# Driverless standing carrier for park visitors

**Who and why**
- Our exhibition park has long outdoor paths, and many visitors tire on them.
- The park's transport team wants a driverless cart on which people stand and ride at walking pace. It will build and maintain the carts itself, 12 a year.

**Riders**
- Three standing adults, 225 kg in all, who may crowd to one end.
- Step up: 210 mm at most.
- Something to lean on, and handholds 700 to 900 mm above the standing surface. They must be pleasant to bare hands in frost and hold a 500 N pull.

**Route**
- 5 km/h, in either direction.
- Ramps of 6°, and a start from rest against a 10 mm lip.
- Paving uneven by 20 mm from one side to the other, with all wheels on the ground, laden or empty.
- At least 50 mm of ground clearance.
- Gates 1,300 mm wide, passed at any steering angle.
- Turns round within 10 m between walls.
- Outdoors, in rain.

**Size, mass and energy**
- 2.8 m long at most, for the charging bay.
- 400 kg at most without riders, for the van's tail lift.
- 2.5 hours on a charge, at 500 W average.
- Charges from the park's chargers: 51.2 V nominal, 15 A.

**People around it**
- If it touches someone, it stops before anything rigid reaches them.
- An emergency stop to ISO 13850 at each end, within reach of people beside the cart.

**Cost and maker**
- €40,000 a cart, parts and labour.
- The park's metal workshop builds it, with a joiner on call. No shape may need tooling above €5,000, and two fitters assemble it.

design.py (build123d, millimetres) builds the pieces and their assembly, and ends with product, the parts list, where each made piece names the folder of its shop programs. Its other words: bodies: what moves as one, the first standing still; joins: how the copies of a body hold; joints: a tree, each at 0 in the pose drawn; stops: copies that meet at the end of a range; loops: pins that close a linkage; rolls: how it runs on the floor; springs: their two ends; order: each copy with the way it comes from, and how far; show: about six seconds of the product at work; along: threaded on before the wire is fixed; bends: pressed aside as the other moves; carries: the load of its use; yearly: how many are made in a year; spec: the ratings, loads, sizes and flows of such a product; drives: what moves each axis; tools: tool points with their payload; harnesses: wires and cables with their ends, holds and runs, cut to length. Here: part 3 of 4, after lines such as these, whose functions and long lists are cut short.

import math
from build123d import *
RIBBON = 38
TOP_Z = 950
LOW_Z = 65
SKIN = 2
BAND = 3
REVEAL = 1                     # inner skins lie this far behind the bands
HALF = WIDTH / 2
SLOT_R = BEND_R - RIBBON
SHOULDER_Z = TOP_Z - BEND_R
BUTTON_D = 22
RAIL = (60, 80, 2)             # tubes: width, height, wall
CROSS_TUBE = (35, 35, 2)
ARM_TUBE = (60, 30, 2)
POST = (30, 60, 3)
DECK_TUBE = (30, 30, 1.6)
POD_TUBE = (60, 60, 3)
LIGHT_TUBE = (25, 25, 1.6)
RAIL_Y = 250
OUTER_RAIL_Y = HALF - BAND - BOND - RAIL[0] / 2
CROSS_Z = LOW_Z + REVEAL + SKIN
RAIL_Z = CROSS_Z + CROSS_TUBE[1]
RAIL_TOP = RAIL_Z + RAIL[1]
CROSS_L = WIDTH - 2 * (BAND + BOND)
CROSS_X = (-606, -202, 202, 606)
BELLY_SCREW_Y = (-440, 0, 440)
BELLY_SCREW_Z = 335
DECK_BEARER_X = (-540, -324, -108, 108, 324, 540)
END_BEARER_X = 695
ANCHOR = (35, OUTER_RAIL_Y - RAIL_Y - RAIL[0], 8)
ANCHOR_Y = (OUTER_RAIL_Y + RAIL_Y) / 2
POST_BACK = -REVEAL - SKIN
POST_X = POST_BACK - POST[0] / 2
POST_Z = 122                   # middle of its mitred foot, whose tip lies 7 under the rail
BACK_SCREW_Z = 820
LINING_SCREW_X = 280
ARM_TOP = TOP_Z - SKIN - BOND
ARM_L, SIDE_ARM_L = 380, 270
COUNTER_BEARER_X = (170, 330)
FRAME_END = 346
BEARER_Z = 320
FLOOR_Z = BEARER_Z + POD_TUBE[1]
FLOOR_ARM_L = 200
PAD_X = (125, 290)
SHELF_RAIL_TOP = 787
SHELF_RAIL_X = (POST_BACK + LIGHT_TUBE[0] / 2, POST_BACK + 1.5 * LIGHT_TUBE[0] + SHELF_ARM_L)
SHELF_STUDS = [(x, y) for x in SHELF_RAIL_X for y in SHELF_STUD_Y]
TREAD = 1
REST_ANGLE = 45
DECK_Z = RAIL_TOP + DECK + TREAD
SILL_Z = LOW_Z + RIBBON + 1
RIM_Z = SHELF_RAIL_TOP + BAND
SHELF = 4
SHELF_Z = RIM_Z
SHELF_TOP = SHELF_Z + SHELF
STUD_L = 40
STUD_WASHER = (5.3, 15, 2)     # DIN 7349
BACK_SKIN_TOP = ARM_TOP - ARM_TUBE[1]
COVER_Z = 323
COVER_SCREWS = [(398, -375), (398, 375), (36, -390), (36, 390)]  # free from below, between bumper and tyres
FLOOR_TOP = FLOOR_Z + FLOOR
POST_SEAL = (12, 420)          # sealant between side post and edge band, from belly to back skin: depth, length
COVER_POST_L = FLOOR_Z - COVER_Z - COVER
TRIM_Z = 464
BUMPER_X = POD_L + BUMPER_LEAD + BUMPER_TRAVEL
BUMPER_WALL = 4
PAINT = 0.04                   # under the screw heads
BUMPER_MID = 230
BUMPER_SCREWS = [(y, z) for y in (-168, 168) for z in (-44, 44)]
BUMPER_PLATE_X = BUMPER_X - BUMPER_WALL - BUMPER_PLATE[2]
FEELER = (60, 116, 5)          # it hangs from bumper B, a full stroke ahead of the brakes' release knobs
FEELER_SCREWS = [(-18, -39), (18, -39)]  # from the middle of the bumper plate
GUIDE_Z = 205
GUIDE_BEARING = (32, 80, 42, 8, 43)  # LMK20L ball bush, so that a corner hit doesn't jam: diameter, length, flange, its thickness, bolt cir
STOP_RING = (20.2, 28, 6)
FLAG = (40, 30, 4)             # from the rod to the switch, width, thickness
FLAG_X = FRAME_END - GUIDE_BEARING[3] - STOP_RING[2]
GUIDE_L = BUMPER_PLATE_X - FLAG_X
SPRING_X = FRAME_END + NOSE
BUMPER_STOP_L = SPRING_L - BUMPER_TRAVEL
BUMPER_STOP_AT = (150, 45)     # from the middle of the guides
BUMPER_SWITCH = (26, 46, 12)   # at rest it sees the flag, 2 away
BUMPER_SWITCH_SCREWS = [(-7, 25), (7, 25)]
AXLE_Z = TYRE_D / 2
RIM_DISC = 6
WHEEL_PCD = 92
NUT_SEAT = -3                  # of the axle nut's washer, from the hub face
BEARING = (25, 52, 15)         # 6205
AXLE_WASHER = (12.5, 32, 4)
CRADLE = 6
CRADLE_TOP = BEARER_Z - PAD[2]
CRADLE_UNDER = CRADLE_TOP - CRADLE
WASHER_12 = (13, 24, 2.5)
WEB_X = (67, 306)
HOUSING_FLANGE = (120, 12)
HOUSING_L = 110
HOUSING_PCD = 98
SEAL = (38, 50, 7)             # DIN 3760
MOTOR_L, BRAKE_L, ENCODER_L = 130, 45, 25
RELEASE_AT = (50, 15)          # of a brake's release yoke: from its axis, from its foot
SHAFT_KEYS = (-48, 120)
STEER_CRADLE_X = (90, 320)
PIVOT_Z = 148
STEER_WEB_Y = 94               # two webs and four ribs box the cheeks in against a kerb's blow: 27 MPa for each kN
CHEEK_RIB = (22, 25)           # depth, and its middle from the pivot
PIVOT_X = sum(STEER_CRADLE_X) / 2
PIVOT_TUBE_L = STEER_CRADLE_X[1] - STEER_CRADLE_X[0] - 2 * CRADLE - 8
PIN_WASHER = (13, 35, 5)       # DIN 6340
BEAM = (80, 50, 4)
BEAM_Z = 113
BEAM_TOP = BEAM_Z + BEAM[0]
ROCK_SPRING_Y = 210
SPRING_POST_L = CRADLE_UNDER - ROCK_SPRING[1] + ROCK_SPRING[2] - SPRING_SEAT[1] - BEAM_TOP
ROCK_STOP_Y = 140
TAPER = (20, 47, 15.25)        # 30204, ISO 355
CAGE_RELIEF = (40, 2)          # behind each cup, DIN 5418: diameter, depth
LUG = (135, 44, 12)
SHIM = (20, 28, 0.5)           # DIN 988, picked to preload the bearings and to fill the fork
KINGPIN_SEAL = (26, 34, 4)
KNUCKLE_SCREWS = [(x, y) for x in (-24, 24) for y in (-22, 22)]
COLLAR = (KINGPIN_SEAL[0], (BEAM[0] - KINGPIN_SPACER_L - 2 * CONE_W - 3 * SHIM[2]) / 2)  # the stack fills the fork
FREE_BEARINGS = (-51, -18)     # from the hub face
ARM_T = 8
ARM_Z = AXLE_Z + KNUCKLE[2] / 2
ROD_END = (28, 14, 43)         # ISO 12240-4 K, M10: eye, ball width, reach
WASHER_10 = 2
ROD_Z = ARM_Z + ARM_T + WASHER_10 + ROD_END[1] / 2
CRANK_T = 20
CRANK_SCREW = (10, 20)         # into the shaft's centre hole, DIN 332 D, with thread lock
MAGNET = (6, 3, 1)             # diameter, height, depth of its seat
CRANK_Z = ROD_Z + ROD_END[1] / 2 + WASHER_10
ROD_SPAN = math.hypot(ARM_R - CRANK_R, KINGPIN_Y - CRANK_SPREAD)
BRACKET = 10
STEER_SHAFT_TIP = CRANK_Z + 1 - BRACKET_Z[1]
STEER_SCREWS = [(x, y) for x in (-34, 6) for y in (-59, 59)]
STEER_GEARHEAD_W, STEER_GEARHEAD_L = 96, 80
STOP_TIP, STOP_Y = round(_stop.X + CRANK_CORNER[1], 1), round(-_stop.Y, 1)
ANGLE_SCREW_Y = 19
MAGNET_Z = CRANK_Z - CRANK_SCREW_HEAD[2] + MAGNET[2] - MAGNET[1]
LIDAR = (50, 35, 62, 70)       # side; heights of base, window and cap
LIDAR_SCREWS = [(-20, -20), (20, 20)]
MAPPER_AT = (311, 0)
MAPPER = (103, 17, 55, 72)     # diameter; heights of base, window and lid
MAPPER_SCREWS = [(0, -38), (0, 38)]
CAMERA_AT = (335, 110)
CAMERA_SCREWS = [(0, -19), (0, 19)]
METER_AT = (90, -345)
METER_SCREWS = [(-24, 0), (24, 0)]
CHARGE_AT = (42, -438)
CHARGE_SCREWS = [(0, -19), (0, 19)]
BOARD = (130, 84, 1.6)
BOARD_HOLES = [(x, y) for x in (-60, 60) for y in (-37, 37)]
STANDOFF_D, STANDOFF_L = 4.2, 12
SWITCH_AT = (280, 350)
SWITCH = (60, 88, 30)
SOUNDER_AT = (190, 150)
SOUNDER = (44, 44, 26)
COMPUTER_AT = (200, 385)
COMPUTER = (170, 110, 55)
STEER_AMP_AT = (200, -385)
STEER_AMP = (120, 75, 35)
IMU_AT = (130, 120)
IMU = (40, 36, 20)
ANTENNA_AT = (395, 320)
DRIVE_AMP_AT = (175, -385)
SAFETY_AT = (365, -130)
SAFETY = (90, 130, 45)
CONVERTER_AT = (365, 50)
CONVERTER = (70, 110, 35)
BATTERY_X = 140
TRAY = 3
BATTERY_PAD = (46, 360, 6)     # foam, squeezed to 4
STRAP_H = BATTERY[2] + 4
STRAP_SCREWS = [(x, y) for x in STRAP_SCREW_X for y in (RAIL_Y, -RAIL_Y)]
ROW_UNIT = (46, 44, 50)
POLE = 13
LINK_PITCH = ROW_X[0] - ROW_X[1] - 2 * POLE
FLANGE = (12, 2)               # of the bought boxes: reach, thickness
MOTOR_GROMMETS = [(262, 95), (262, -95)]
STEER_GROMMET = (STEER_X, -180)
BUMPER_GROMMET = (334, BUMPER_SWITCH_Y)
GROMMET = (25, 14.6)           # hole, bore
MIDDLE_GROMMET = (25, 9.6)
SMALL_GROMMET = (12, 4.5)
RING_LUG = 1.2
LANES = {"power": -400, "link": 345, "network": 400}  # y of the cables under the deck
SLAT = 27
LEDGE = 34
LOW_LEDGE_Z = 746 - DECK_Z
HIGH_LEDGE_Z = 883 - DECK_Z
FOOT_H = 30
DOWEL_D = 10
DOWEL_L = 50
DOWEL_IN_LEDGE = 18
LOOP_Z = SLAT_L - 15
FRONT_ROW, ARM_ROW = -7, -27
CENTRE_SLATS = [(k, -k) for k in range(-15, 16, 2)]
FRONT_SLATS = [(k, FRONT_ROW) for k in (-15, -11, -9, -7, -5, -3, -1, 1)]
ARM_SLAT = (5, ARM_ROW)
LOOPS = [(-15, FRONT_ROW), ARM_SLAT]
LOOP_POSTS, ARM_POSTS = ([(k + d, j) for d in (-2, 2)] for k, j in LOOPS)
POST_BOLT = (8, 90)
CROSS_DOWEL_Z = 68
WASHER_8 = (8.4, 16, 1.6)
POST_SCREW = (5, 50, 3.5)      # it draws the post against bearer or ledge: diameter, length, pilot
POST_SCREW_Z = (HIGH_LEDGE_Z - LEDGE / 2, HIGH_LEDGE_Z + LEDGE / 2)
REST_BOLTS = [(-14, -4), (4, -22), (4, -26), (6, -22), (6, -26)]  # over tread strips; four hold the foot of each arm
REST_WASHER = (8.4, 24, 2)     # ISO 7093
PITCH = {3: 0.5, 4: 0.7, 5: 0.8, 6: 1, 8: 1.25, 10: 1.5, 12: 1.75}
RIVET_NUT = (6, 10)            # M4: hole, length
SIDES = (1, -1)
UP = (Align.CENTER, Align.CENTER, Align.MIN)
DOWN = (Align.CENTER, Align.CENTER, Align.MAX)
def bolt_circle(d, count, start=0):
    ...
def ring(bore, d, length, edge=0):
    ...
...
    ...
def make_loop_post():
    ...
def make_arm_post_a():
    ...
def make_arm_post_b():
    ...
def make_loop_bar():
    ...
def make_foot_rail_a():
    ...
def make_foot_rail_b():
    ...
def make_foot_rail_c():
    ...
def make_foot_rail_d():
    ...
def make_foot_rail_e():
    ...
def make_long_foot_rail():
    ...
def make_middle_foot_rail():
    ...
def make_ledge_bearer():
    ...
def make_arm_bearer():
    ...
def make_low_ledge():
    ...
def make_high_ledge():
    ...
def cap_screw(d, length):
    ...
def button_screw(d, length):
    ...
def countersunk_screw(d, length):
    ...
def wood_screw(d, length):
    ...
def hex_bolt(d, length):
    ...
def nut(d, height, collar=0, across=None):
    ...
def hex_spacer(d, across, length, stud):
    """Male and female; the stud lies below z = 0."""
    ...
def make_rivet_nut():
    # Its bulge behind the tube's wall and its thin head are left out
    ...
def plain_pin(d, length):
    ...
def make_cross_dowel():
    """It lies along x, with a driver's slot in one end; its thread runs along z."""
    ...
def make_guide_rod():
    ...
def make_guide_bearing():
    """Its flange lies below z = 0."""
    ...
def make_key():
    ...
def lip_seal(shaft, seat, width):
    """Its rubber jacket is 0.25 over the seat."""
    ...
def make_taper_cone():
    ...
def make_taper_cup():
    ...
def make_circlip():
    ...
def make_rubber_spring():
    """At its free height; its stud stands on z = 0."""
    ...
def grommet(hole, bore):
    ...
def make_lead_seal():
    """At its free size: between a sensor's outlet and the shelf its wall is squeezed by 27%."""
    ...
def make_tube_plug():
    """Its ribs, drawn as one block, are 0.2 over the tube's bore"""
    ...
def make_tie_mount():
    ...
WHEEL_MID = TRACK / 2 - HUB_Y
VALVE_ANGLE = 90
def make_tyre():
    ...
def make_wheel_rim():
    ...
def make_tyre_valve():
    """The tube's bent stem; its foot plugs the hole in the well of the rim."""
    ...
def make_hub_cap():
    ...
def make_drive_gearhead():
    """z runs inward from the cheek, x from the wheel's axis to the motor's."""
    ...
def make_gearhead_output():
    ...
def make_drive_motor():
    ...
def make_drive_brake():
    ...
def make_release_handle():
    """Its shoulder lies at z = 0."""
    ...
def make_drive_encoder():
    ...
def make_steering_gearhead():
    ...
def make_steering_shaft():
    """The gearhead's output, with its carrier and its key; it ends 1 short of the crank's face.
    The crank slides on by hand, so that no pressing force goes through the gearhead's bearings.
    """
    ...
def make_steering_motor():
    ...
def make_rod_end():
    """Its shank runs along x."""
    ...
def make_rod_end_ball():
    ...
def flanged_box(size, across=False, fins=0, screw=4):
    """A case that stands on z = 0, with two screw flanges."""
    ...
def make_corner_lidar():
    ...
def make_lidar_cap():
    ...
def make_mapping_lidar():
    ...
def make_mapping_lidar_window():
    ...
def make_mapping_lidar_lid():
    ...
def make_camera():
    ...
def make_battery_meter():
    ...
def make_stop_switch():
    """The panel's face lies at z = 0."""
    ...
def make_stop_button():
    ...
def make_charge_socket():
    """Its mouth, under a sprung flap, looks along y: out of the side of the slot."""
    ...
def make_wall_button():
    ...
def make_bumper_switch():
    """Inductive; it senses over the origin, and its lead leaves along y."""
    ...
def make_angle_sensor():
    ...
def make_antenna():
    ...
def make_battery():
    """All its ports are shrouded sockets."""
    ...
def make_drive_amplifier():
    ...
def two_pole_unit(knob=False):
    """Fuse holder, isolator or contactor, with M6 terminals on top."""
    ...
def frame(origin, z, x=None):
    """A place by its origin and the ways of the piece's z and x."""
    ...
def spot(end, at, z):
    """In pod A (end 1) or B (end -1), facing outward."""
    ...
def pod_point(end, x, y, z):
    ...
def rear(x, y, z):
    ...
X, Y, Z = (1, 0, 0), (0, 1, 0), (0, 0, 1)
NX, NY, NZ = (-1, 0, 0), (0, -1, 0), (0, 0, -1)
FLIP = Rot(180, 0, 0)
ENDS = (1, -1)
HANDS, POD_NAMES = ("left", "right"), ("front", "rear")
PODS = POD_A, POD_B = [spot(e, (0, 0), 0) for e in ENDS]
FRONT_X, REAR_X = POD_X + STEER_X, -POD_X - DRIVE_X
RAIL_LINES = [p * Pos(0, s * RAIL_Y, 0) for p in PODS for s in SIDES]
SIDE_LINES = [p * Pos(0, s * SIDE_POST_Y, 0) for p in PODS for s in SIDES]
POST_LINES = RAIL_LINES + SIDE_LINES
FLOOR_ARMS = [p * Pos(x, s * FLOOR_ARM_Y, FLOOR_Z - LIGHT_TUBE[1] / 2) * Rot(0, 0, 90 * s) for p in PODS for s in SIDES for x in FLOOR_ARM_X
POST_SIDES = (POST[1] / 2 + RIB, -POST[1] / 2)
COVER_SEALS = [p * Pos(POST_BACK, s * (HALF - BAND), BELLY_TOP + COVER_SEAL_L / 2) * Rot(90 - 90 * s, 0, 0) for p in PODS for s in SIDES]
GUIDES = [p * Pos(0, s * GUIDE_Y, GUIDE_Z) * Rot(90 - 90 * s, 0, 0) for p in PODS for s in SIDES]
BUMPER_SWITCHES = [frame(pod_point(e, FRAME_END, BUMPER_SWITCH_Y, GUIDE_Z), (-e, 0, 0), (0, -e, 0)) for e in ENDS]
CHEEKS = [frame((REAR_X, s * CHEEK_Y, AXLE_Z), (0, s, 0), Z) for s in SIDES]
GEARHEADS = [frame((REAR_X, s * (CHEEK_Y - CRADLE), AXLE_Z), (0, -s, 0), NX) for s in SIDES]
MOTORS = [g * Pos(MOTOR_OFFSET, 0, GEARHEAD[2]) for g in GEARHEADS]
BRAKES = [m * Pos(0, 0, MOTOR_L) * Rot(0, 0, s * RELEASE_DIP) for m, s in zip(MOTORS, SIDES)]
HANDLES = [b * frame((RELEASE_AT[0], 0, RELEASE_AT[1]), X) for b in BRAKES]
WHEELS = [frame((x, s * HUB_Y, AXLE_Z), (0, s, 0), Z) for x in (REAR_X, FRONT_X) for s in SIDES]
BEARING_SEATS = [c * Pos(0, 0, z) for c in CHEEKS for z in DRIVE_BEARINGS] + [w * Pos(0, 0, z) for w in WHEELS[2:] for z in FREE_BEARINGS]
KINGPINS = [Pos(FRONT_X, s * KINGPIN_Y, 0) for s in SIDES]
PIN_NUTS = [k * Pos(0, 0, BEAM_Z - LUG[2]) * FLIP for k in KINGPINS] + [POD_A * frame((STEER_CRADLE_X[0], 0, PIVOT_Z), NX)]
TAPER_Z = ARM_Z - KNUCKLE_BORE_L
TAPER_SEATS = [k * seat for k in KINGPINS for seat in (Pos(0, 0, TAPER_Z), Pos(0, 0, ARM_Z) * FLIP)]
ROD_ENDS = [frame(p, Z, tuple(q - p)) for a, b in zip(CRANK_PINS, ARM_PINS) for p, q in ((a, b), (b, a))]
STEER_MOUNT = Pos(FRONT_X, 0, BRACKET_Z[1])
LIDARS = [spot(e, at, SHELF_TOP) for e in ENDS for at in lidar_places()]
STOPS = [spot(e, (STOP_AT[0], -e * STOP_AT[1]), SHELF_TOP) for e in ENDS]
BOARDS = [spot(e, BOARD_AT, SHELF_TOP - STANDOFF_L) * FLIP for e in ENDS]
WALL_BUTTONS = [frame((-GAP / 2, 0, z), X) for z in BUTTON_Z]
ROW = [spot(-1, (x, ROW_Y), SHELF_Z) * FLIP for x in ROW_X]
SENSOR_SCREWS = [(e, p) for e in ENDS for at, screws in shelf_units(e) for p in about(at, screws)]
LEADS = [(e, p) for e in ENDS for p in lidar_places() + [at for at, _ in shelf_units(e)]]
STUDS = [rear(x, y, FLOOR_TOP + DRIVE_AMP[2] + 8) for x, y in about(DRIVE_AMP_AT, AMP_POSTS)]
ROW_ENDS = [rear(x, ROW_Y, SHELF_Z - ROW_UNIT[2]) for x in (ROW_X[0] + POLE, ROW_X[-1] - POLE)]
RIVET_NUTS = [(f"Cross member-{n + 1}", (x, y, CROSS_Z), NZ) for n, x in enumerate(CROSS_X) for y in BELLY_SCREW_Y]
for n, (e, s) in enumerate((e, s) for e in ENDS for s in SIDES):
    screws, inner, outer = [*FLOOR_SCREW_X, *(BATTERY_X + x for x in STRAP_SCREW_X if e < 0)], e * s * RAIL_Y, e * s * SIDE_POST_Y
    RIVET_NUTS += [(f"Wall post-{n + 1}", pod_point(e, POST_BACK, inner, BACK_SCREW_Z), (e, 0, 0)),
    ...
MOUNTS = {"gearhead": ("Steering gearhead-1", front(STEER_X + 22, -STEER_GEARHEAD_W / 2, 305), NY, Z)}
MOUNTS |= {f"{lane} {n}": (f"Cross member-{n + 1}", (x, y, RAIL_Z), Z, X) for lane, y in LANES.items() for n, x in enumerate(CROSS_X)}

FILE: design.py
for k, (pod, e) in enumerate(zip(POD_NAMES, ENDS)):
    under = SHELF_RAIL_TOP - LIGHT_TUBE[1]
    MOUNTS |= {f"{pod} {lane} {level}": (f"{pod.title()} wall skin-1", pod_point(e, SKIN - RIBBON, y, z), (e, 0, 0), Z)
               for lane, y in LANES.items() for level, z in (("low", 230), ("high", 460))}
    MOUNTS |= {f"{pod} inner {n}": (f"Shelf rail-{k + 1}", pod_point(e, SHELF_RAIL_X[0], y, under), NZ, Y) for n, y in enumerate((-230, -20, 190))}
    MOUNTS |= {f"{pod} outer {n}": (f"Nose rail-{k + 1}", pod_point(e, SHELF_RAIL_X[1], y, under), NZ, Y) for n, y in enumerate((-290, -70, 170, 240))}
    MOUNTS |= {f"{pod} floor {n}": (f"{pod.title()} floor-1", pod_point(e, x, y, FLOOR_TOP), Z, way) for n, (x, y, way) in enumerate(((270, 285, X), (80, 285, X)))}
    MOUNTS |= {f"{pod} post": (f"Wall post-{3 * k + 1}", pod_point(e, POST_BACK, RAIL_Y + 12, 560), (e, 0, 0), Z)}
MOUNTS |= {f"control {n}": ("Rear floor-1", rear(x, y, FLOOR_TOP), Z, way) for n, (x, y, way) in enumerate(((395, 240, Y), (250, 385, X)))}
MOUNTS |= {"buttons": ("Wall post-4", rear(POST_BACK, RAIL_Y, 660), NX, Y), "wall": ("Rear wall skin-1", rear(SKIN - RIBBON, 100, 650), NX, Y)}
RESTS = [Pos(0, 0, DECK_Z) * Rot(0, 0, REST_ANGLE + turn) for turn in (0, 180)]


def on_rest(layers, z=0, halves=RESTS):
    return [half * Pos(x * SLAT, y * SLAT, z) for half in halves for x, y in layers]


ARM_POST_PLACES = [[p * Rot(0, 0, turn) for p in on_rest([at])] for at, turn in zip(ARM_POSTS, (180, 0))]


def copies(piece, places):
    return [place * piece for place in places]


if __name__ == "__main__":
    assembly = Compound(children=[
        *copies(make_deck_rail(), [Pos(0, y, RAIL_Z + RAIL[1] / 2) for y in (RAIL_Y, -RAIL_Y, OUTER_RAIL_Y, -OUTER_RAIL_Y)]),  # Deck rail
        *copies(make_cross_member(), [Pos(x, 0, CROSS_Z + CROSS_TUBE[1] / 2) for x in CROSS_X]),  # Cross member
        *copies(make_deck_bearer(), [Pos(x, 0, RAIL_TOP - DECK_TUBE[1] / 2) for x in DECK_BEARER_X]),  # Deck bearer
        *copies(make_end_bearer(), [Pos(e * END_BEARER_X, 0, RAIL_TOP - DECK_TUBE[1] / 2) for e in ENDS]),  # End bearer
        *copies(make_anchor_plate(), [Rot(0, 0, turn) * Pos(anchor_x(REST_BOLTS[:1]), -ANCHOR_Y, RAIL_TOP - ANCHOR[2]) for turn in (0, 180)]),  # Anchor plate
        *copies(make_arm_anchor_plate(), [Rot(0, 0, turn) * Pos(anchor_x(REST_BOLTS[1:] + ARM_POSTS), -ANCHOR_Y, RAIL_TOP - ANCHOR[2]) for turn in (0, 180)]),  # Arm anchor plate
        *copies(make_wall_post(), [r * Pos(POST_X, 0, POST_Z) for r in RAIL_LINES]),  # Wall post
        *copies(make_side_post(), [r * Pos(POST_X, 0, POST_Z) for r in SIDE_LINES]),  # Side post
        *copies(make_frame_gusset(), [r * frame((0, y, 0), NY) for r in RAIL_LINES for y in POST_SIDES]),  # Frame gusset
        *copies(make_counter_arm(), [r * Pos(SLOT_R, 0, ARM_TOP - ARM_TUBE[1] / 2) for r in RAIL_LINES]),  # Counter arm
        *copies(make_side_arm(), [r * Pos(SLOT_R, 0, ARM_TOP - ARM_TUBE[1] / 2) for r in SIDE_LINES]),  # Side arm
        *copies(make_deck_bearer(), [p * Pos(x, 0, ARM_TOP - DECK_TUBE[1] / 2) for p in PODS for x in COUNTER_BEARER_X]),  # Counter bearer
        *copies(make_corner_rib(), [r * frame((SLOT_R, y, SHOULDER_Z), NY) for r in POST_LINES for y in POST_SIDES]),  # Corner rib
        *copies(make_pod_bearer(), [r * Pos(POST_BACK, 0, BEARER_Z + POD_TUBE[1] / 2) for r in RAIL_LINES]),  # Pod bearer
        *copies(make_floor_arm(), FLOOR_ARMS),  # Floor arm
        *copies(make_tube_plug(), [a * frame((FLOOR_ARM_L, 0, 0), X) for a in FLOOR_ARMS]),  # Tube plug
        *copies(make_cradle_pad(), [r * Pos(x, 0, CRADLE_TOP) for r in RAIL_LINES for x in PAD_X]),  # Cradle pad
        *copies(make_shelf_arm(), [r * Pos(POST_BACK + LIGHT_TUBE[0], 0, SHELF_RAIL_TOP - LIGHT_TUBE[1] / 2) for r in RAIL_LINES]),  # Shelf arm
        *copies(make_shelf_rail(), [p * Pos(SHELF_RAIL_X[0], 0, SHELF_RAIL_TOP - LIGHT_TUBE[1] / 2) for p in PODS]),  # Shelf rail
        *copies(make_nose_rail(), [p * Pos(SHELF_RAIL_X[1], 0, SHELF_RAIL_TOP - LIGHT_TUBE[1] / 2) for p in PODS]),  # Nose rail
        *copies(make_nose_plate(), [p * frame((FRAME_END, 0, GUIDE_Z), X) for p in PODS]),  # Nose plate
        *copies(make_rivet_nut(), [frame(at, way) for _, at, way in RIVET_NUTS]),  # Rivet nut

        POD_A * Pos(0, 0, TOP_Z) * make_front_wall_skin(),  # Front wall skin-1
        POD_B * Pos(0, 0, TOP_Z) * make_rear_wall_skin(),  # Rear wall skin-1
        *copies(make_edge_band(), [frame((0, s * (HALF - BAND), LOW_Z), (0, s, 0), (-s, 0, 0)) for s in SIDES]),  # Edge band
        *copies(make_counter_band(), [p * Pos(0, 0, TOP_Z - RIBBON) for p in PODS]),  # Counter band
        *copies(bead("counter"), [r * Pos(SLOT_R + SIDE_ARM_L / 2, 0, ARM_TOP) for r in POST_LINES] + [p * Pos(x, 0, ARM_TOP) * Rot(0, 0, 90) for p in PODS for x in COUNTER_BEARER_X]),  # Counter bond
        *copies(bead("wall"), [r * frame((POST_BACK - POST[0], 0, (RAIL_TOP + SHOULDER_Z) / 2), NX, Z) for r in POST_LINES]),  # Wall bond
        *copies(make_band_bond(), [frame((x, s * CROSS_L / 2, CROSS_Z + CROSS_TUBE[1] / 2), (0, s, 0)) for s in SIDES for x in CROSS_X]),  # Band bond
        *copies(bead("sill"), [frame((0, s * CROSS_L / 2, RAIL_Z + RAIL[1] / 2), (0, s, 0)) for s in SIDES]),  # Sill bond
        *copies(make_post_seal(), [r * Pos(POST_X, 0, FLOOR_Z + POST_SEAL[1] / 2) * Rot(90 - 90 * s, 0, 0) for r, s in zip(SIDE_LINES, 2 * SIDES)]),  # Post sealant
        *copies(make_back_skin(), [p * Pos(0, 0, BACK_SKIN_TOP) for p in PODS]),  # Back skin
        *copies(button_screw(4, 12), [p * frame((-REVEAL, y, BACK_SCREW_Z), X) for p in PODS for y in post_lines()]),  # Back skin screw
        *copies(button_screw(4, 12), [p * Pos(LINING_SCREW_X, y, BACK_SKIN_TOP - SKIN) * FLIP for p in PODS for y in post_lines()]),  # Lining screw
        Pos(0, 0, LOW_Z + REVEAL) * make_belly_skin(),  # Belly skin-1
        *copies(button_screw(4, 12), [Pos(x, y, LOW_Z + REVEAL) * FLIP for x in CROSS_X for y in BELLY_SCREW_Y] + [r * frame((-REVEAL, 0, BELLY_SCREW_Z), X) for r in SIDE_LINES]),  # Belly screw
        Pos(0, 0, RAIL_TOP) * make_deck_plate(),  # Deck plate-1
        Pos(0, 0, DECK_Z - TREAD) * make_tread_grid(),  # Tread grid-1
        *copies(make_sill_panel(), [frame((0, y, SILL_Z), NY) for y in (HALF, BAND - HALF)]),  # Sill panel

        *copies(make_rim_band(), [p * Pos(0, 0, RIM_Z - RIBBON) for p in PODS]),  # Rim band
        *copies(make_rim_top(), [p * Pos(0, 0, SHELF_RAIL_TOP) for p in PODS]),  # Rim top
        POD_A * Pos(0, 0, SHELF_Z) * make_front_shelf(),  # Front shelf-1
        POD_B * Pos(0, 0, SHELF_Z) * make_rear_shelf(),  # Rear shelf-1
        *copies(Cylinder(2.5, STUD_L, align=UP), [p * Pos(x, y, SHELF_TOP) * FLIP for p in PODS for x, y in SHELF_STUDS]),  # Shelf stud
        *copies(ring(*STUD_WASHER), [p * Pos(x, y, SHELF_RAIL_TOP - LIGHT_TUBE[1]) * FLIP for p in PODS for x, y in SHELF_STUDS]),  # Shelf washer
        *copies(nut(5, 4.7, 1.5), [p * Pos(x, y, SHELF_RAIL_TOP - LIGHT_TUBE[1] - STUD_WASHER[2]) * FLIP for p in PODS for x, y in SHELF_STUDS]),  # Shelf nut
        *copies(make_slot_seal(), [p * Pos(-REVEAL, 0, RIM_Z) for p in PODS]),  # Slot sealant
        POD_A * Pos(0, 0, FLOOR_Z) * make_front_floor(),  # Front floor-1
        POD_B * Pos(0, 0, FLOOR_Z) * make_rear_floor(),  # Rear floor-1
        *copies(button_screw(4, 16), [p * Pos(x, y, FLOOR_TOP) for p in PODS for x, y in floor_screws()]),  # Floor screw
        *copies(make_floor_seal(), [p * Pos(0, 0, FLOOR_TOP) for p in PODS]),  # Floor seal
        *copies(make_cover_seal(), COVER_SEALS),  # Cover seal
        *copies(make_pod_cover(), [p * Pos(0, 0, COVER_Z) for p in PODS]),  # Pod cover
        POD_B * Pos(0, 0, TRIM_Z) * make_trim_strip(),  # Trim strip-1
        *copies(hex_spacer(5, 10, COVER_POST_L, 12), [p * Pos(x, y, FLOOR_Z) * FLIP for p in PODS for x, y in COVER_SCREWS]),  # Cover post
        *copies(nut(5, 4.7, 1.5), [p * Pos(x, y, FLOOR_TOP) for p in PODS for x, y in COVER_SCREWS]),  # Cover post nut
        *copies(button_screw(5, 12), [p * Pos(x, y, COVER_Z) * FLIP for p in PODS for x, y in COVER_SCREWS]),  # Cover screw

        POD_A * BUMPER_SEAT * make_front_bumper(),  # Front bumper-1
        POD_B * BUMPER_SEAT * make_rear_bumper(),  # Rear bumper-1
        *copies(make_bumper_plate(), [p * frame((BUMPER_PLATE_X, 0, BUMPER_MID), X) for p in PODS]),  # Bumper plate
        *copies(button_screw(5, 12), [p * frame((BUMPER_X + PAINT, y, BUMPER_MID + z), X) for p in PODS for y, z in BUMPER_SCREWS]),  # Bumper screw
        POD_B * frame((BUMPER_PLATE_X - FEELER[2], 0, BUMPER_MID), X) * make_kerb_feeler(),  # Kerb feeler-1
        *copies(cap_screw(6, 12), [POD_B * frame((BUMPER_PLATE_X - FEELER[2], y, BUMPER_MID + z), NX) for y, z in FEELER_SCREWS]),  # Feeler screw

        *copies(make_guide_bearing(), [g * frame((FRAME_END, 0, 0), X) for g in GUIDES]),  # Guide bush
        *copies(button_screw(5, 14), [g * frame((FRAME_END - GUIDE_BEARING[3], y, z), NX) for g in GUIDES for y, z in guide_screws()]),  # Guide bush screw
        *copies(make_guide_rod(), [g * frame((FLAG_X, 0, 0), X) for g in GUIDES]),  # Guide pin
        *copies(countersunk_screw(8, 20), [g * frame((BUMPER_X - BUMPER_WALL, 0, 0), X) for g in GUIDES]),  # Guide pin screw
        *copies(ring(*STOP_RING), [g * frame((FLAG_X, 0, 0), X) for g in GUIDES]),  # Stop ring
        *copies(make_switch_flag(), [g * frame((FLAG_X, 0, 0), NX) for g in GUIDES]),  # Switch flag
        *copies(button_screw(8, 16), [g * frame((FLAG_X - FLAG[2], 0, 0), NX) for g in GUIDES]),  # Flag screw
        *copies(make_bumper_spring(), [g * frame((SPRING_X, 0, 0), X) for g in GUIDES]),  # Bumper spring
        *copies(hex_spacer(8, 13, BUMPER_STOP_L, 8), [p * frame((SPRING_X, s * BUMPER_STOP_AT[0], GUIDE_Z + BUMPER_STOP_AT[1]), X) for p in PODS for s in SIDES]),  # Bumper stop
        *copies(make_bumper_switch(), BUMPER_SWITCHES),  # Bumper switch
        *copies(button_screw(4, 20), [p * Pos(x, y, BUMPER_SWITCH[2]) for p in BUMPER_SWITCHES for x, y in BUMPER_SWITCH_SCREWS]),  # Bumper switch screw

        POD_B * Pos(0, 0, CRADLE_TOP) * make_drive_cradle(),  # Drive cradle-1
        *copies(make_cradle_web(), [POD_B * frame((x, 0, CRADLE_UNDER), X) for x in WEB_X]),  # Cradle web
        *copies(cap_screw(12, 30), [r * Pos(x, 0, CRADLE_UNDER - WASHER_12[2]) * FLIP for r in RAIL_LINES for x in PAD_X]),  # Cradle bolt
        *copies(ring(*WASHER_12), [r * Pos(x, 0, CRADLE_UNDER - WASHER_12[2]) for r in RAIL_LINES for x in PAD_X]),  # Cradle washer
        *copies(make_drive_gearhead(), GEARHEADS),  # Drive gearhead
        *copies(make_gearhead_output(), [c * Pos(0, 0, -CRADLE) * FLIP for c in CHEEKS]),  # Gearhead output
        *copies(make_drive_motor(), MOTORS),  # Drive motor
        *copies(make_drive_brake(), BRAKES),  # Drive brake
        *copies(make_release_handle(), HANDLES),  # Brake release handle
        *copies(make_drive_encoder(), [m * Pos(0, 0, MOTOR_L + BRAKE_L) for m in MOTORS]),  # Drive encoder
        *copies(make_bearing_housing(), CHEEKS),  # Bearing housing
        *copies(cap_screw(10, 35), [c * Pos(x, y, HOUSING_FLANGE[1]) for c in CHEEKS for x, y in bolt_circle(HOUSING_PCD, 4, 45)]),  # Housing bolt
        *copies(make_drive_shaft(), CHEEKS),  # Drive shaft
        *copies(make_key(), [c * Pos(0, 0, z) for c in CHEEKS for z in SHAFT_KEYS]),  # Key
        *copies(lip_seal(*SEAL), [c * Pos(0, 0, HOUSING_L - SEAL[2]) for c in CHEEKS]),  # Lip seal
        *copies(make_drive_hub(), WHEELS[:2]),  # Drive hub
        *copies(ring(BEARING[0], 33.6, BEARING[2]), BEARING_SEATS),  # Wheel bearing inner
        *copies(ring(33.8, *BEARING[1:]), BEARING_SEATS),  # Wheel bearing outer
        *copies(make_circlip(), [b * Pos(0, 0, -2.25) for b in BEARING_SEATS[::2]]),  # Circlip

        *copies(make_axle_washer(), [w * Pos(0, 0, NUT_SEAT) for w in WHEELS]),  # Axle washer
        *copies(nut(12, 10.8, 3.6), [w * Pos(0, 0, NUT_SEAT + AXLE_WASHER[2]) for w in WHEELS]),  # Axle nut
        *copies(make_tyre(), [w * Pos(0, 0, WHEEL_MID) for w in WHEELS]),  # Tyre
        *copies(make_wheel_rim(), WHEELS),  # Wheel rim
        *copies(make_tyre_valve(), [w * Rot(0, 0, VALVE_ANGLE) for w in WHEELS]),  # Tyre valve
        *copies(nut(8, 6.8), [w * Pos(x, y, RIM_DISC) for w in WHEELS for x, y in bolt_circle(WHEEL_PCD, 3, 60)]),  # Rim nut
        *copies(hex_bolt(10, 25), [w * Pos(x, y, RIM_DISC) for w in WHEELS for x, y in bolt_circle(WHEEL_PCD, 3)]),  # Wheel bolt
        *copies(make_hub_cap(), WHEELS),  # Hub cap

        POD_A * Pos(0, 0, CRADLE_TOP) * make_steering_cradle(),  # Steering cradle-1
        *copies(make_steering_web(), [POD_A * frame((PIVOT_X, y, CRADLE_UNDER), NY) for y in (STEER_WEB_Y + CRADLE, -STEER_WEB_Y)]),  # Steering web
        *copies(make_cheek_rib(), [POD_A * Pos(x, 0, PIVOT_Z + s * CHEEK_RIB[1] - CRADLE / 2) * Rot(0, 0, 90 * e) for x, e in zip(STEER_CRADLE_X, ENDS) for s in SIDES]),  # Cheek rib
        Pos(FRONT_X, 0, BEAM_Z + BEAM[0] / 2) * make_steering_beam(),  # Steering beam-1
        POD_A * frame((PIVOT_X - PIVOT_TUBE_L / 2, 0, PIVOT_Z), X) * make_pivot_tube(),  # Pivot tube-1
        *copies(make_pivot_bush(), [POD_A * frame((PIVOT_X + s * PIVOT_TUBE_L / 2, 0, PIVOT_Z), (s, 0, 0)) for s in SIDES]),  # Pivot bush
        POD_A * frame((STEER_CRADLE_X[0] + CRADLE, 0, PIVOT_Z), NX) * make_pivot_pin(),  # Pivot pin-1
        *copies(ring(*PIN_WASHER), PIN_NUTS),  # Pin washer
        *copies(nut(12, 10.8, 3.6), [p * Pos(0, 0, PIN_WASHER[2]) for p in PIN_NUTS]),  # Pin nut
        *copies(make_rock_stop(), [Pos(FRONT_X, s * ROCK_STOP_Y, BEAM_TOP) for s in SIDES]),  # Rock stop
        *copies(make_spring_post(), [Pos(FRONT_X, s * ROCK_SPRING_Y, BEAM_TOP) for s in SIDES]),  # Spring post
        *copies(make_spring_seat(), [Pos(FRONT_X, s * ROCK_SPRING_Y, BEAM_TOP + SPRING_POST_L) for s in SIDES]),  # Spring seat
        *copies(make_rubber_spring(), [Pos(FRONT_X, s * ROCK_SPRING_Y, CRADLE_UNDER) for s in SIDES]),  # Rubber spring
        *copies(nut(12, 10.8), [Pos(FRONT_X, s * ROCK_SPRING_Y, CRADLE_TOP) for s in SIDES]),  # Spring nut
        *copies(make_fork_lug(), [k * Pos(0, 0, z) * Rot(0, 0, 90 * s) for k, s in zip(KINGPINS, SIDES) for z in (BEAM_Z - LUG[2], BEAM_TOP)]),  # Fork lug
        *copies(make_knuckle(), [k * Pos(0, 0, AXLE_Z) * Rot(0, 0, 90 * s) for k, s in zip(KINGPINS, SIDES)]),  # Knuckle
        *copies(make_steering_arm(), [k * Pos(0, 0, ARM_Z) for k in KINGPINS]),  # Steering arm
        *copies(countersunk_screw(6, 20), [k * Pos(y, x, ARM_Z + ARM_T) for k in KINGPINS for x, y in KNUCKLE_SCREWS]),  # Arm screw
        *copies(make_kingpin(), [k * Pos(0, 0, BEAM_TOP + LUG[2]) * FLIP for k in KINGPINS]),  # Kingpin
        *copies(make_kingpin_collar(), [k * Pos(0, 0, z) for k in KINGPINS for z in (BEAM_Z + SHIM[2], BEAM_TOP - SHIM[2] - COLLAR[1])]),  # Kingpin collar
        *copies(ring(*SHIM), [k * Pos(0, 0, z) for k in KINGPINS for z in (BEAM_Z, ARM_Z - TAPER[2] - SHIM[2], BEAM_TOP - SHIM[2])]),  # Kingpin shim
        *copies(lip_seal(*KINGPIN_SEAL), [k * Pos(0, 0, z) for k in KINGPINS for z in (TAPER_Z - CAGE_RELIEF[1] - KINGPIN_SEAL[2], ARM_Z + CAGE_RELIEF[1])]),  # Kingpin seal
        *copies(make_kingpin_spacer(), [k * Pos(0, 0, TAPER_Z + TAPER[2]) for k in KINGPINS]),  # Kingpin spacer
        *copies(make_taper_cone(), TAPER_SEATS),  # Kingpin bearing cone
        *copies(make_taper_cup(), TAPER_SEATS),  # Kingpin bearing cup
        *copies(make_free_hub(), WHEELS[2:]),  # Free hub
        *copies(make_hub_spacer(), [w * Pos(0, 0, FREE_BEARINGS[0] + BEARING[2]) for w in WHEELS[2:]]),  # Hub spacer
        frame((FRONT_X + BEAM[1] / 2, 0, CRANK_Z + CRANK_T / 2), X) * make_motor_stand(),  # Motor stand-1
        STEER_MOUNT * Pos(0, 0, -BRACKET) * make_motor_plate(),  # Motor plate-1
        STEER_MOUNT * make_steering_gearhead(),  # Steering gearhead-1
        STEER_MOUNT * make_steering_shaft(),  # Steering shaft-1
        STEER_MOUNT * Pos(0, 0, STEER_GEARHEAD_L) * make_steering_motor(),  # Steering motor-1
        *copies(cap_screw(8, 20), [STEER_MOUNT * Pos(x, y, BRACKET) for x, y in STEER_SCREWS]),  # Gearhead screw
        Pos(FRONT_X, 0, CRANK_Z) * Rot(0, 0, 180) * make_steering_crank(),  # Steering crank-1
        Pos(FRONT_X, 0, CRANK_Z) * make_crank_screw(),  # Crank screw-1
        *copies(hex_bolt(10, 25), [frame((FRONT_X + STOP_TIP + 25, s * STOP_Y, CRANK_Z + CRANK_T / 2), X) for s in SIDES]),  # Stop screw
        *copies(nut(10, 5), [frame((FRONT_X + BEAM[1] / 2 + BRACKET, s * STOP_Y, CRANK_Z + CRANK_T / 2), X) for s in SIDES]),  # Stop nut
        Pos(FRONT_X, 0, MAGNET_Z) * plain_pin(*MAGNET[:2]),  # Encoder magnet-1
        Pos(FRONT_X, 0, BEAM_TOP) * make_angle_sensor(),  # Steering encoder-1
        *copies(button_screw(4, 10), [Pos(FRONT_X, s * ANGLE_SCREW_Y, BEAM_TOP + FLANGE[1]) for s in SIDES]),  # Encoder screw
        *copies(make_tie_rod(), [r * frame((ROD_SPAN / 2, 0, 0), X) for r in ROD_ENDS[::2]]),  # Tie rod
        *copies(make_rod_end(), ROD_ENDS),  # Rod end
        *copies(make_rod_end_ball(), ROD_ENDS),  # Rod end ball
        *copies(nut(10, 5), [r * frame((ROD_END[2], 0, 0), X) for r in ROD_ENDS]),  # Rod nut
        *copies(ring(10.5, 14, WASHER_10), [r * Pos(0, 0, z - ROD_Z) for r, z in zip(ROD_ENDS, 2 * (CRANK_Z - WASHER_10, ARM_Z + ARM_T))]),  # Ball shim
        *copies(cap_screw(10, 35), [r * FLIP * Pos(0, 0, ROD_END[1] / 2) for r in ROD_ENDS[::2]]),  # Crank bolt
        *copies(cap_screw(10, 40), [r * Pos(0, 0, ROD_END[1] / 2) for r in ROD_ENDS[1::2]]),  # Arm bolt
        *copies(nut(10, 8.4, 3), [r * Pos(0, 0, ARM_Z - ROD_Z) * FLIP for r in ROD_ENDS[1::2]]),  # Arm nut

        *copies(make_corner_lidar(), LIDARS),  # Corner lidar
        *copies(make_lidar_cap(), [p * Pos(0, 0, LIDAR[2]) for p in LIDARS]),  # Lidar cap
        *copies(cap_screw(3, 12), [p * Pos(x, y, -BAND - SHELF) * FLIP for p in LIDARS for x, y in LIDAR_SCREWS]),  # Lidar screw
        *copies(make_mapping_lidar(), [spot(e, MAPPER_AT, SHELF_TOP) for e in ENDS]),  # Mapping lidar
        *copies(make_mapping_lidar_window(), [spot(e, MAPPER_AT, SHELF_TOP + MAPPER[1]) for e in ENDS]),  # Mapping lidar window
        *copies(make_mapping_lidar_lid(), [spot(e, MAPPER_AT, SHELF_TOP + MAPPER[2]) for e in ENDS]),  # Mapping lidar lid
        *copies(make_camera(), [spot(e, CAMERA_AT, SHELF_TOP) for e in ENDS]),  # Camera
        spot(-1, METER_AT, SHELF_TOP) * Rot(0, 0, 180) * make_battery_meter(),  # Battery meter-1
        *copies(button_screw(4, 10), [spot(e, p, SHELF_Z) * FLIP for e, p in SENSOR_SCREWS]),  # Sensor screw
        *copies(make_lead_seal(), [spot(e, p, SHELF_TOP) * FLIP for e, p in LEADS]),  # Lead seal
        *copies(make_stop_switch(), STOPS),  # Stop switch
        *copies(make_stop_button(), STOPS),  # Emergency stop button
        *copies(nut(22, 5, across=26), [p * Pos(0, 0, -SHELF) * FLIP for p in STOPS]),  # Stop switch nut
        spot(-1, CHARGE_AT, SHELF_TOP) * make_charge_socket(),  # Charge socket-1
        WALL_BUTTONS[0] * make_wall_button(),  # Start button-1
        WALL_BUTTONS[1] * make_wall_button(),  # Request button-1
        *copies(nut(BUTTON_D, 5, across=26), [p * Pos(0, 0, -SKIN) * FLIP for p in WALL_BUTTONS]),  # Button nut
        *copies(make_interface_board(), BOARDS),  # Interface board
        *copies(ring(3, STANDOFF_D, STANDOFF_L), [b * Pos(x, y, -STANDOFF_L) for b in BOARDS for x, y in BOARD_HOLES]),  # Standoff
        *copies(button_screw(3, 6), [b * Pos(x, y, BOARD[2]) for b in BOARDS for x, y in BOARD_HOLES]),  # Board screw
        *copies(flanged_box(SWITCH, across=True, screw=3), [spot(e, SWITCH_AT, SHELF_Z) * FLIP for e in ENDS]),  # Network switch
        *copies(flanged_box(SOUNDER, screw=3), [spot(e, SOUNDER_AT, SHELF_Z) * FLIP for e in ENDS]),  # Warning sounder
        *copies(button_screw(3, 6), [spot(e, p, SHELF_Z - FLANGE[1]) * FLIP for e in ENDS for p in hanging_screws()]),  # Switch screw
        spot(1, COMPUTER_AT, FLOOR_TOP) * flanged_box(COMPUTER, fins=14),  # Computer-1
        spot(1, STEER_AMP_AT, FLOOR_TOP) * flanged_box(STEER_AMP, fins=10),  # Steering amplifier-1
        spot(1, IMU_AT, FLOOR_TOP) * flanged_box(IMU),  # Inertial sensor-1
        spot(1, ANTENNA_AT, FLOOR_TOP) * make_antenna(),  # Antenna-1
        spot(1, ANTENNA_AT, FLOOR_Z) * FLIP * nut(6, 5.2),  # Antenna nut-1
        spot(-1, DRIVE_AMP_AT, FLOOR_TOP) * make_drive_amplifier(),  # Drive amplifier-1
        spot(-1, SAFETY_AT, FLOOR_TOP) * flanged_box(SAFETY, across=True),  # Safety controller-1
        spot(-1, CONVERTER_AT, FLOOR_TOP) * flanged_box(CONVERTER, across=True),  # Converter-1
        ROW[0] * two_pole_unit(),  # Main fuse-1
        ROW[1] * two_pole_unit(knob=True),  # Isolator-1
        *copies(two_pole_unit(), ROW[2:]),  # Contactor
        *copies(button_screw(4, 6), [spot(e, p, FLOOR_TOP + FLANGE[1]) for e in ENDS for p in unit_screws(e)] + [spot(-1, p, SHELF_Z - FLANGE[1]) * FLIP for p in row_screws()]),  # Unit screw
        *copies(make_busbar(), [r * Pos(-POLE - LINK_PITCH / 2, 0, ROW_UNIT[2]) for r in ROW[:3]]),  # Busbar
        *copies(cap_screw(6, 12), [r * Pos(-POLE - x, 0, ROW_UNIT[2] + 2) for r in ROW[:3] for x in (0, LINK_PITCH)]),  # Terminal screw
        POD_B * Pos(BATTERY_X, 0, FLOOR_TOP) * make_battery_tray(),  # Battery tray-1
        POD_B * Pos(BATTERY_X, 0, FLOOR_TOP + TRAY) * make_battery(),  # Battery-1
        POD_B * Pos(BATTERY_X, 0, FLOOR_TOP + TRAY) * make_battery_strap(),  # Battery strap-1
        POD_B * Pos(BATTERY_X, 0, FLOOR_TOP + TRAY + STRAP_H) * Box(*BATTERY_PAD, align=DOWN),  # Battery pad-1
        *copies(button_screw(4, 20), [POD_B * Pos(BATTERY_X + x, y, FLOOR_TOP + 2 * TRAY) for x, y in STRAP_SCREWS]),  # Strap screw
        *copies(grommet(*GROMMET), [spot(-1, p, FLOOR_Z) for p in MOTOR_GROMMETS]),  # Motor grommet
        spot(1, STEER_GROMMET, FLOOR_Z) * grommet(*MIDDLE_GROMMET),  # Steering grommet-1
        *copies(grommet(*SMALL_GROMMET), [spot(e, BUMPER_GROMMET, FLOOR_Z) for e in ENDS]),  # Small grommet
        *copies(make_tie_mount(), [frame(at, way, along) for _, at, way, along in MOUNTS.values()]),  # Tie mount
        *copies(nut(6, 5.2), [Pos(at) * Pos(0, 0, RING_LUG) for at in STUDS]),  # Terminal nut
        *copies(cap_screw(6, 12), [Pos(at) * FLIP * Pos(0, 0, RING_LUG) for at in ROW_ENDS]),  # Lug screw

        *copies(make_centre_slat(), on_rest(CENTRE_SLATS, halves=RESTS[:1])),  # Centre slat
        *copies(make_front_slat(), on_rest(FRONT_SLATS)),  # Front slat
        *copies(make_arm_slat(), on_rest([ARM_SLAT])),  # Arm slat
        *copies(make_loop_post(), on_rest(LOOP_POSTS)),  # Loop post
        *copies(make_arm_post_a(), ARM_POST_PLACES[0]),  # Arm post A
        *copies(make_arm_post_b(), ARM_POST_PLACES[1]),  # Arm post B
        *copies(wood_screw(*POST_SCREW[:2]), [p * frame((SLAT / 2, 0, z), X) for posts, z in zip(ARM_POST_PLACES, POST_SCREW_Z) for p in posts]),  # Post screw
        *copies(make_cross_dowel(), [p * Pos(0, 0, CROSS_DOWEL_Z) for posts in ARM_POST_PLACES for p in posts]),  # Cross dowel
        *copies(ring(*WASHER_8), [p * FLIP for p in on_rest(ARM_POSTS, RAIL_TOP - ANCHOR[2] - DECK_Z)]),  # Post washer
        *copies(cap_screw(*POST_BOLT), [p * FLIP for p in on_rest(ARM_POSTS, RAIL_TOP - ANCHOR[2] - DECK_Z - WASHER_8[2])]),  # Post bolt
        *copies(make_loop_bar(), [p * Rot(0, 90, 0) for p in on_rest(LOOPS, LOOP_Z)]),  # Loop bar
        *copies(make_foot_rail_a(), on_rest([(-16, FRONT_ROW)])),  # Foot rail A
        *copies(make_foot_rail_b(), on_rest([(-14, FRONT_ROW)])),  # Foot rail B
        *copies(make_foot_rail_c(), on_rest([(-12, FRONT_ROW)])),  # Foot rail C
        *copies(make_foot_rail_d(), on_rest([(-10, FRONT_ROW)])),  # Foot rail D
        *copies(make_foot_rail_e(), on_rest([(-8, FRONT_ROW)])),  # Foot rail E
        *copies(make_long_foot_rail(), on_rest([(4, ARM_ROW), (6, ARM_ROW)])),  # Long foot rail
        *copies(make_middle_foot_rail(), on_rest([(k, FRONT_ROW) for k in (-2, 0, 2)], halves=RESTS[:1])),  # Middle foot rail
        *copies(make_ledge_bearer(), on_rest([(-16, FRONT_ROW)], LOW_LEDGE_Z - LEDGE)),  # Ledge bearer
        *copies(make_arm_bearer(), on_rest([(4, ARM_ROW)], HIGH_LEDGE_Z - LEDGE)),  # Arm bearer
        RESTS[0] * Pos(0, 0, LOW_LEDGE_Z) * make_low_ledge(),  # Low ledge-1
        *copies(make_high_ledge(), on_rest([(0, 0)], HIGH_LEDGE_Z)),  # High ledge
        *copies(plain_pin(DOWEL_D - 0.1, DOWEL_L), [p * FLIP for p in on_rest(FRONT_SLATS, LOW_LEDGE_Z + DOWEL_IN_LEDGE) + on_rest([ARM_SLAT], HIGH_LEDGE_Z + DOWEL_IN_LEDGE)]),  # Slat dowel
        *copies(plain_pin(DOWEL_D - 0.1, 20 * SLAT), [p * Rot(0, 90, 0) for p in on_rest([(-17.5, FRONT_ROW)], FOOT_H / 2)]),  # Row dowel
        *copies(plain_pin(DOWEL_D - 0.1, 3 * SLAT - 1), [p * Rot(0, 90, 0) for p in on_rest([(3.5, ARM_ROW)], FOOT_H / 2)]),  # Arm dowel
        *copies(ring(*REST_WASHER), on_rest(REST_BOLTS, FOOT_H)),  # Rest washer
        *copies(button_screw(8, 45), on_rest(REST_BOLTS, FOOT_H + REST_WASHER[2])),  # Rest bolt
    ])


# ================================================================ the product
def some(name, *numbers):
    return [f"{name}-{n}" for n in numbers]


def lot(name, count, k=0):
    """The k-th run of so many copies: those of one pod, side or wheel."""
    return some(name, *range(k * count + 1, (k + 1) * count + 1))


def one(k, *names):
    return [f"{name}-{k + 1}" for name in names]


def made(material, finish, *names):
    return {name: {"folder": name.lower().replace(" ", "_"), "material": material, "finish": finish} for name in names}


def standard(size, *names, finish="stainless steel"):
    return {name: {"bought": size, "finish": finish} for name in names}


def unit(bought, finish, grams, threads=(), **more):
    return {"bought": bought, "finish": finish, "grams": grams, **({"threads": list(threads)} if threads else {}), **more}


def thread(d, points, z0, z1, male=False, pitch=None):
    return [{"male": male, "d": d, "pitch": pitch or PITCH[d], "from": [x, y, z0], "to": [x, y, z1]} for x, y in points]


def side_thread(d, x, depth, z=0):
    return [{"male": False, "d": d, "pitch": PITCH[d], "from": [x, 0, z], "to": [x - depth, 0, z]}]


ORIGIN = [(0, 0)]
STEEL, SHEET_ALU, BAR_ALU = "mild steel S235", "aluminium 5052-H32", "aluminium 6061-T6"
BLACK, SATIN, WHITE, ZINC = "black paint", "aluminium", "#e4eaee paint", "zinc steel"
PALE_WOOD = "#efe9d2 maple"
DRIVE_UNIT = ("brushless geared motor 48 V 750 W IP65, 30:1, 64 N m and 100 rpm at its hollow shaft, "
              "with spring brake 4 N m 24 V 20 W, latching hand release with positive-opening switch, "
              "and encoder 1024 lines with a second, safe 24 V output")
STEER_UNIT = "flat brushless geared motor 48 V 200 W IP65, 160:1, 100 N m and 12 rpm at its shaft, with Hall sensors"
WHEEL_UNIT = "wheel 3.50-5, pneumatic block-tread tyre on a 5-inch split rim"
LIDAR_UNIT = "2D lidar scanner, UST series, 24 V 4 W, Ethernet, with an output that is on while it is sound and its field is clear"
MAPPER_UNIT = "3D mapping lidar VLP-16, 24 V 8 W, Ethernet"
ADHESIVE = "polyurethane adhesive and sealant, from the cartridge"
STOP_UNIT = "emergency stop button 22 mm, latching, two NC contacts"
ROD_END_UNIT, TAPER_UNIT = "rod end M10 female, ISO 12240-4 K", "taper roller bearing 30204"
FRAME_PIECES = ("Deck rail", "Cross member", "Deck bearer", "End bearer", "Anchor plate", "Arm anchor plate", "Counter arm", "Side arm", "Pod bearer",
                "Floor arm", "Cradle pad", "Shelf arm", "Shelf rail", "Nose rail", "Nose plate")
SIDE_RAILS = [f"Foot rail {letter}" for letter in "ABCDE"]

pieces = {
    **made(STEEL, BLACK, *FRAME_PIECES, "Steering beam", "Pivot tube", "Rock stop", "Spring post", "Spring seat", "Motor stand", "Motor plate"),
    "Counter bearer": {"folder": "deck_bearer", "material": STEEL, "finish": BLACK},
    **made(SHEET_ALU, SATIN, "Front wall skin", "Rear wall skin", "Edge band", "Counter band", "Back skin", "Rim band",
           "Rim top", "Trim strip", "Front floor", "Rear floor", "Battery tray", "Battery strap", "Bumper plate"),
    **made(SHEET_ALU, "#8f9c98 paint", "Deck plate"),
    **made(SHEET_ALU, "#c3cfcd paint", "Tread grid"),
    **made(SHEET_ALU, WHITE, "Sill panel"),
    **made(SHEET_ALU, BLACK, "Front shelf", "Rear shelf", "Belly skin"),
    **made("ABS", WHITE, "Pod cover"),
    **made("ABS", BLACK, "Front bumper", "Rear bumper"),
    **made("phosphor bronze", "bronze", "Pivot bush"),
    **made("stainless steel 304", "stainless steel", "Bumper spring", "Crank screw"),
    **made(BAR_ALU, "black anodised aluminium", "Bearing housing", "Free hub"),
    **made("steel C45", ZINC, "Drive shaft", "Drive hub", "Pivot pin", "Knuckle", "Kingpin", "Kingpin collar", "Kingpin spacer",
           "Hub spacer"),
    **made("structural steel S355", ZINC, "Steering arm", "Steering crank", "Tie rod", "Axle washer", "Switch flag"),
    **made("structural steel S355", BLACK, "Wall post", "Side post", "Frame gusset", "Corner rib", "Fork lug", "Drive cradle", "Cradle web", "Steering cradle",
           "Steering web", "Cheek rib", "Kerb feeler"),
    **made("copper", "tin", "Busbar"),
    **made("FR4", "green plastic", "Interface board"),
    **made("maple", PALE_WOOD, "Centre slat", "Front slat", "Arm slat", "Loop post", "Arm post A", "Arm post B", "Loop bar", *SIDE_RAILS,
           "Long foot rail", "Middle foot rail", "Ledge bearer", "Arm bearer", "High ledge"),
    **made("plywood", PALE_WOOD, "Low ledge"),

    # Screws without a lock nut take thread lock, or a nylon patch where they touch ABS; neither is drawn
    **standard("ISO7380 M4x6", "Unit screw"),
    **standard("ISO7380 M4x10", "Sensor screw", "Encoder screw"),
    **standard("ISO7380 M4x12", "Back skin screw", "Lining screw", "Belly screw"),
    **standard("ISO7380 M4x16", "Floor screw"),
    **standard("ISO7380 M4x20", "Strap screw", "Bumper switch screw"),
    **standard("ISO7380 M3x6", "Board screw", "Switch screw"),
    **standard("ISO7380 M5x12", "Cover screw", "Bumper screw"),
    **standard("ISO7380 M5x14", "Guide bush screw"),
    **standard("ISO7380 M8x16", "Flag screw"),
    **standard("ISO7380 M8x45", "Rest bolt"),
    **standard("ISO4762 M8x90", "Post bolt"),
    **standard("ISO7089 M8", "Post washer"),
    **standard("WOOD 5x50", "Post screw"),
    **standard("ISO10642 M8x20", "Guide pin screw"),
    **standard("ISO4762 M3x12", "Lidar screw"),
    **standard("ISO7040 M5", "Shelf nut", "Cover post nut"),
    **standard("STUD M5x40", "Shelf stud"),
    **standard("STANDOFF M3x12", "Standoff"),
    **standard("ISO4762 M6x12", "Terminal screw", "Lug screw", "Feeler screw", finish=ZINC),
    **standard("ISO4762 M8x20", "Gearhead screw", finish=ZINC),
    **standard("ISO4762 M10x35", "Housing bolt", "Crank bolt", finish=ZINC),
    **standard("ISO4762 M10x40", "Arm bolt", finish=ZINC),
    **standard("ISO4762 M12x30", "Cradle bolt", finish=ZINC),
    **standard("ISO10642 M6x20", "Arm screw", finish=ZINC),
    **standard("ISO4017 M10x25", "Wheel bolt", "Stop screw", finish=ZINC),
    **standard("ISO4032 M6", "Terminal nut", "Antenna nut", finish=ZINC),
    **standard("ISO4032 M8", "Rim nut", finish=ZINC),
    **standard("ISO4032 M12", "Spring nut", finish=ZINC),
    **standard("ISO4035 M10", "Rod nut", "Stop nut", finish=ZINC),
    **standard("ISO7040 M10", "Arm nut", finish=ZINC),
    **standard("ISO7040 M12", "Axle nut", "Pin nut", finish=ZINC),
    **standard("ISO7089 M12", "Cradle washer", finish=ZINC),
    **standard("BEARING 6205", "Wheel bearing inner", "Wheel bearing outer", finish="steel"),  # sealed, 2RS, clearance C4; two plain rings
    **standard("MAGNET 6x3", "Encoder magnet", finish="nickel"),  # magnetised across its diameter

    "Rivet nut": unit("thin-head rivet nut M4, grip 0.5 to 3", ZINC, 1, thread(4, ORIGIN, -4, -RIVET_NUT[1]), material="steel"),
    **{name: unit(ADHESIVE, "black rubber", grams, material="TPU")
       for name, grams in (("Counter bond", 18), ("Wall bond", 43), ("Band bond", 13), ("Sill bond", 94), ("Slot sealant", 33), ("Post sealant", 55))},
    "Shelf washer": unit("washer DIN 7349 5.3 x 15 x 2", "stainless steel", 2.4),
    "Rest washer": unit("washer ISO 7093 8.4 x 24 x 2", "stainless steel", 6),
    "Pin washer": unit("hardened washer DIN 6340 13 x 35 x 5", ZINC, 32),
    "Floor seal": unit("self-adhesive EPDM foam seal, L profile 13 x 12", "black foam", 70, material="foam"),
    "Cover seal": unit("self-adhesive EPDM foam seal, lip profile 25 x 16", "black foam", 10, material="foam"),
    "Cover post": unit(f"hexagon spacer M5 x {COVER_POST_L}, male-female", ZINC, 34,
                       thread(5, ORIGIN, 0, -12, True) + thread(5, ORIGIN, COVER_POST_L, COVER_POST_L - 12)),
    "Bumper stop": unit(f"hexagon spacer M8 x {BUMPER_STOP_L}, male-female", ZINC, 115, thread(8, ORIGIN, 0, -8, True)),
    "Guide bush": unit("flanged linear ball bearing LMK20LUU, stainless, sealed", "stainless steel", 260),

    "Guide pin": unit(f"hardened stainless linear shaft 20 x {GUIDE_L}, tapped M8 at both ends", "stainless steel", 400,
                      thread(8, ORIGIN, 0, 18) + thread(8, ORIGIN, GUIDE_L, GUIDE_L - 18)),
    "Stop ring": unit("spacer ring 20.2 x 28 x 6", "black plastic", 2, material="acetal (POM)"),
    "Key": unit("parallel key DIN 6885 A 8 x 7 x 36", "steel", 15),
    "Circlip": unit("circlip DIN 472 52 x 2", "blackened steel", 9, flexible=True, material="spring steel"),
    "Lip seal": unit("shaft seal DIN 3760 38 x 50 x 7", "black rubber", 11, material="rubber NBR"),
    "Kingpin seal": unit("lip seal G 26 x 34 x 4", "black rubber", 3, material="rubber NBR"),
    "Kingpin shim": unit("shim ring DIN 988 20 x 28 x 0.5", "steel", 1),
    "Ball shim": unit("shim ring 10 x 14 x 2", ZINC, 1),
    "Motor grommet": unit("slit cable grommet for a 25 hole and a 15 bundle", "black rubber", 4, material="rubber EPDM"),
    "Steering grommet": unit("slit cable grommet for a 25 hole and a 10 bundle", "black rubber", 3, material="rubber EPDM"),
    "Small grommet": unit("slit cable grommet for a 12 hole", "black rubber", 1, material="rubber EPDM"),
    "Battery pad": unit("self-adhesive EPDM foam strip 46 x 6 x 360", "black foam", 14, material="foam"),
    "Lead seal": unit("slit EPDM foam ring 9 x 25.5 x 8", "black foam", 0.5, material="foam"),
    "Tie mount": unit("self-adhesive cable tie mount 19 x 19", "black plastic", 1, material="PA6"),
    "Rubber spring": unit("rubber spring 75 x 55 with M12 stud, 380 N/mm", "black rubber", 380, thread(12, ORIGIN, 0, 22, True), material="rubber NR"),
    "Tyre": unit(WHEEL_UNIT, "#23272a rubber", 1900, material="rubber NR"),
    "Wheel rim": unit(WHEEL_UNIT, BLACK, 1200, thread(8, bolt_circle(WHEEL_PCD, 3, 60), RIM_DISC, RIM_DISC + 11, True), material="steel"),
    "Tyre valve": unit(WHEEL_UNIT, "nickel", 12, material="brass"),
    "Tube plug": unit("ribbed plug for square tube 25 x 25", "black plastic", 3, material="HDPE"),
    "Hub cap": unit("push-in hub cap 45", "black rubber", 30, material="rubber EPDM"),
    "Kingpin bearing cone": unit(TAPER_UNIT, "steel", 80),
    "Kingpin bearing cup": unit(TAPER_UNIT, "steel", 45),
    "Rod end": unit(ROD_END_UNIT, ZINC, 60, side_thread(10, ROD_END[2], 20)),
    "Rod end ball": unit(ROD_END_UNIT, "steel", 16),
    "Drive gearhead": unit(DRIVE_UNIT, "aluminium", 4500, thread(10, bolt_circle(HOUSING_PCD, 4, 45), 0, 22)),
    "Gearhead output": unit(DRIVE_UNIT, "steel", 1200),
    "Drive motor": unit(DRIVE_UNIT, "dark grey paint", 3300),
    "Drive brake": unit(DRIVE_UNIT, ZINC, 1100, side_thread(8, RELEASE_AT[0], 13, RELEASE_AT[1])),
    "Brake release handle": unit("lever handle 12 x 140 with ball knob 32, M8", "blackened steel", 150, thread(8, ORIGIN, 0, -11, True)),
    "Drive encoder": unit(DRIVE_UNIT, "black plastic", 80),
    "Steering gearhead": unit(STEER_UNIT, "steel", 3300),
    "Steering shaft": unit(STEER_UNIT, "steel", 490, thread(CRANK_SCREW[0], ORIGIN, STEER_SHAFT_TIP, STEER_SHAFT_TIP + CRANK_SCREW[1] + 2)),
    "Steering motor": unit(STEER_UNIT, "dark grey paint", 1000),
    "Steering encoder": unit("absolute magnetic encoder, 14 bit, 5 V, IP67", "black plastic", 20),
    "Corner lidar": unit(LIDAR_UNIT, "black plastic", 122, thread(3, LIDAR_SCREWS, 0, 8)),
    "Lidar cap": unit(LIDAR_UNIT, "#e2701d plastic", 8),
    "Mapping lidar": unit(MAPPER_UNIT, "aluminium", 330, thread(4, MAPPER_SCREWS, 0, 8)),
    "Mapping lidar window": unit(MAPPER_UNIT, "#12302c plastic", 350),
    "Mapping lidar lid": unit(MAPPER_UNIT, "aluminium", 150),
    "Camera": unit("network camera, PoE 3 W", "black plastic", 45, thread(4, CAMERA_SCREWS, 0, 8)),
    "Battery meter": unit("battery meter with display, 24 V 1 W, CAN", "#cfd2c8 plastic", 150, thread(4, METER_SCREWS, 0, 8)),
    "Stop switch": unit(STOP_UNIT, "black plastic", 25, thread(22, ORIGIN, 0, -14, True, 1)),
    "Emergency stop button": unit(STOP_UNIT, "#c4161c plastic", 8),
    "Stop switch nut": unit("panel nut M22 x 1", "black plastic", 2, thread(22, ORIGIN, 0, 5, pitch=1)),
    "Charge socket": unit("charging socket in a surface box with flap, 60 V 15 A, with an interlock contact that the plug opens", "black plastic", 70,
                          thread(4, CHARGE_SCREWS, 0, 8)),
    "Start button": unit("piezo touch button 22 mm, blue lamp 24 V", "#4f7fb5 paint", 25, thread(22, ORIGIN, 0, -12, True, 1)),
    "Request button": unit("piezo touch button 22 mm, amber lamp 24 V", "#d9a32b paint", 25, thread(22, ORIGIN, 0, -12, True, 1)),
    "Button nut": unit("panel nut M22 x 1", "black plastic", 2, thread(22, ORIGIN, 0, 5, pitch=1)),
    "Bumper switch": unit("inductive safety switch, PL d, two outputs that are on within 3 mm and off beyond 6, 24 V, IP67", "black plastic", 40),
    "Network switch": unit("Ethernet switch, 6 ports with PoE, 24 V", "dark grey paint", 220),
    "Warning sounder": unit("piezo sounder 24 V 20 mA, 90 dB at 1 m, face IP67", "black plastic", 25),
    "Computer": unit("fanless computer with LTE modem and CAN, 24 V 45 W", "#3a4a5c paint", 1300),
    "Inertial sensor": unit("inertial sensor, 6 axes, USB", "#d96a1e plastic", 40),
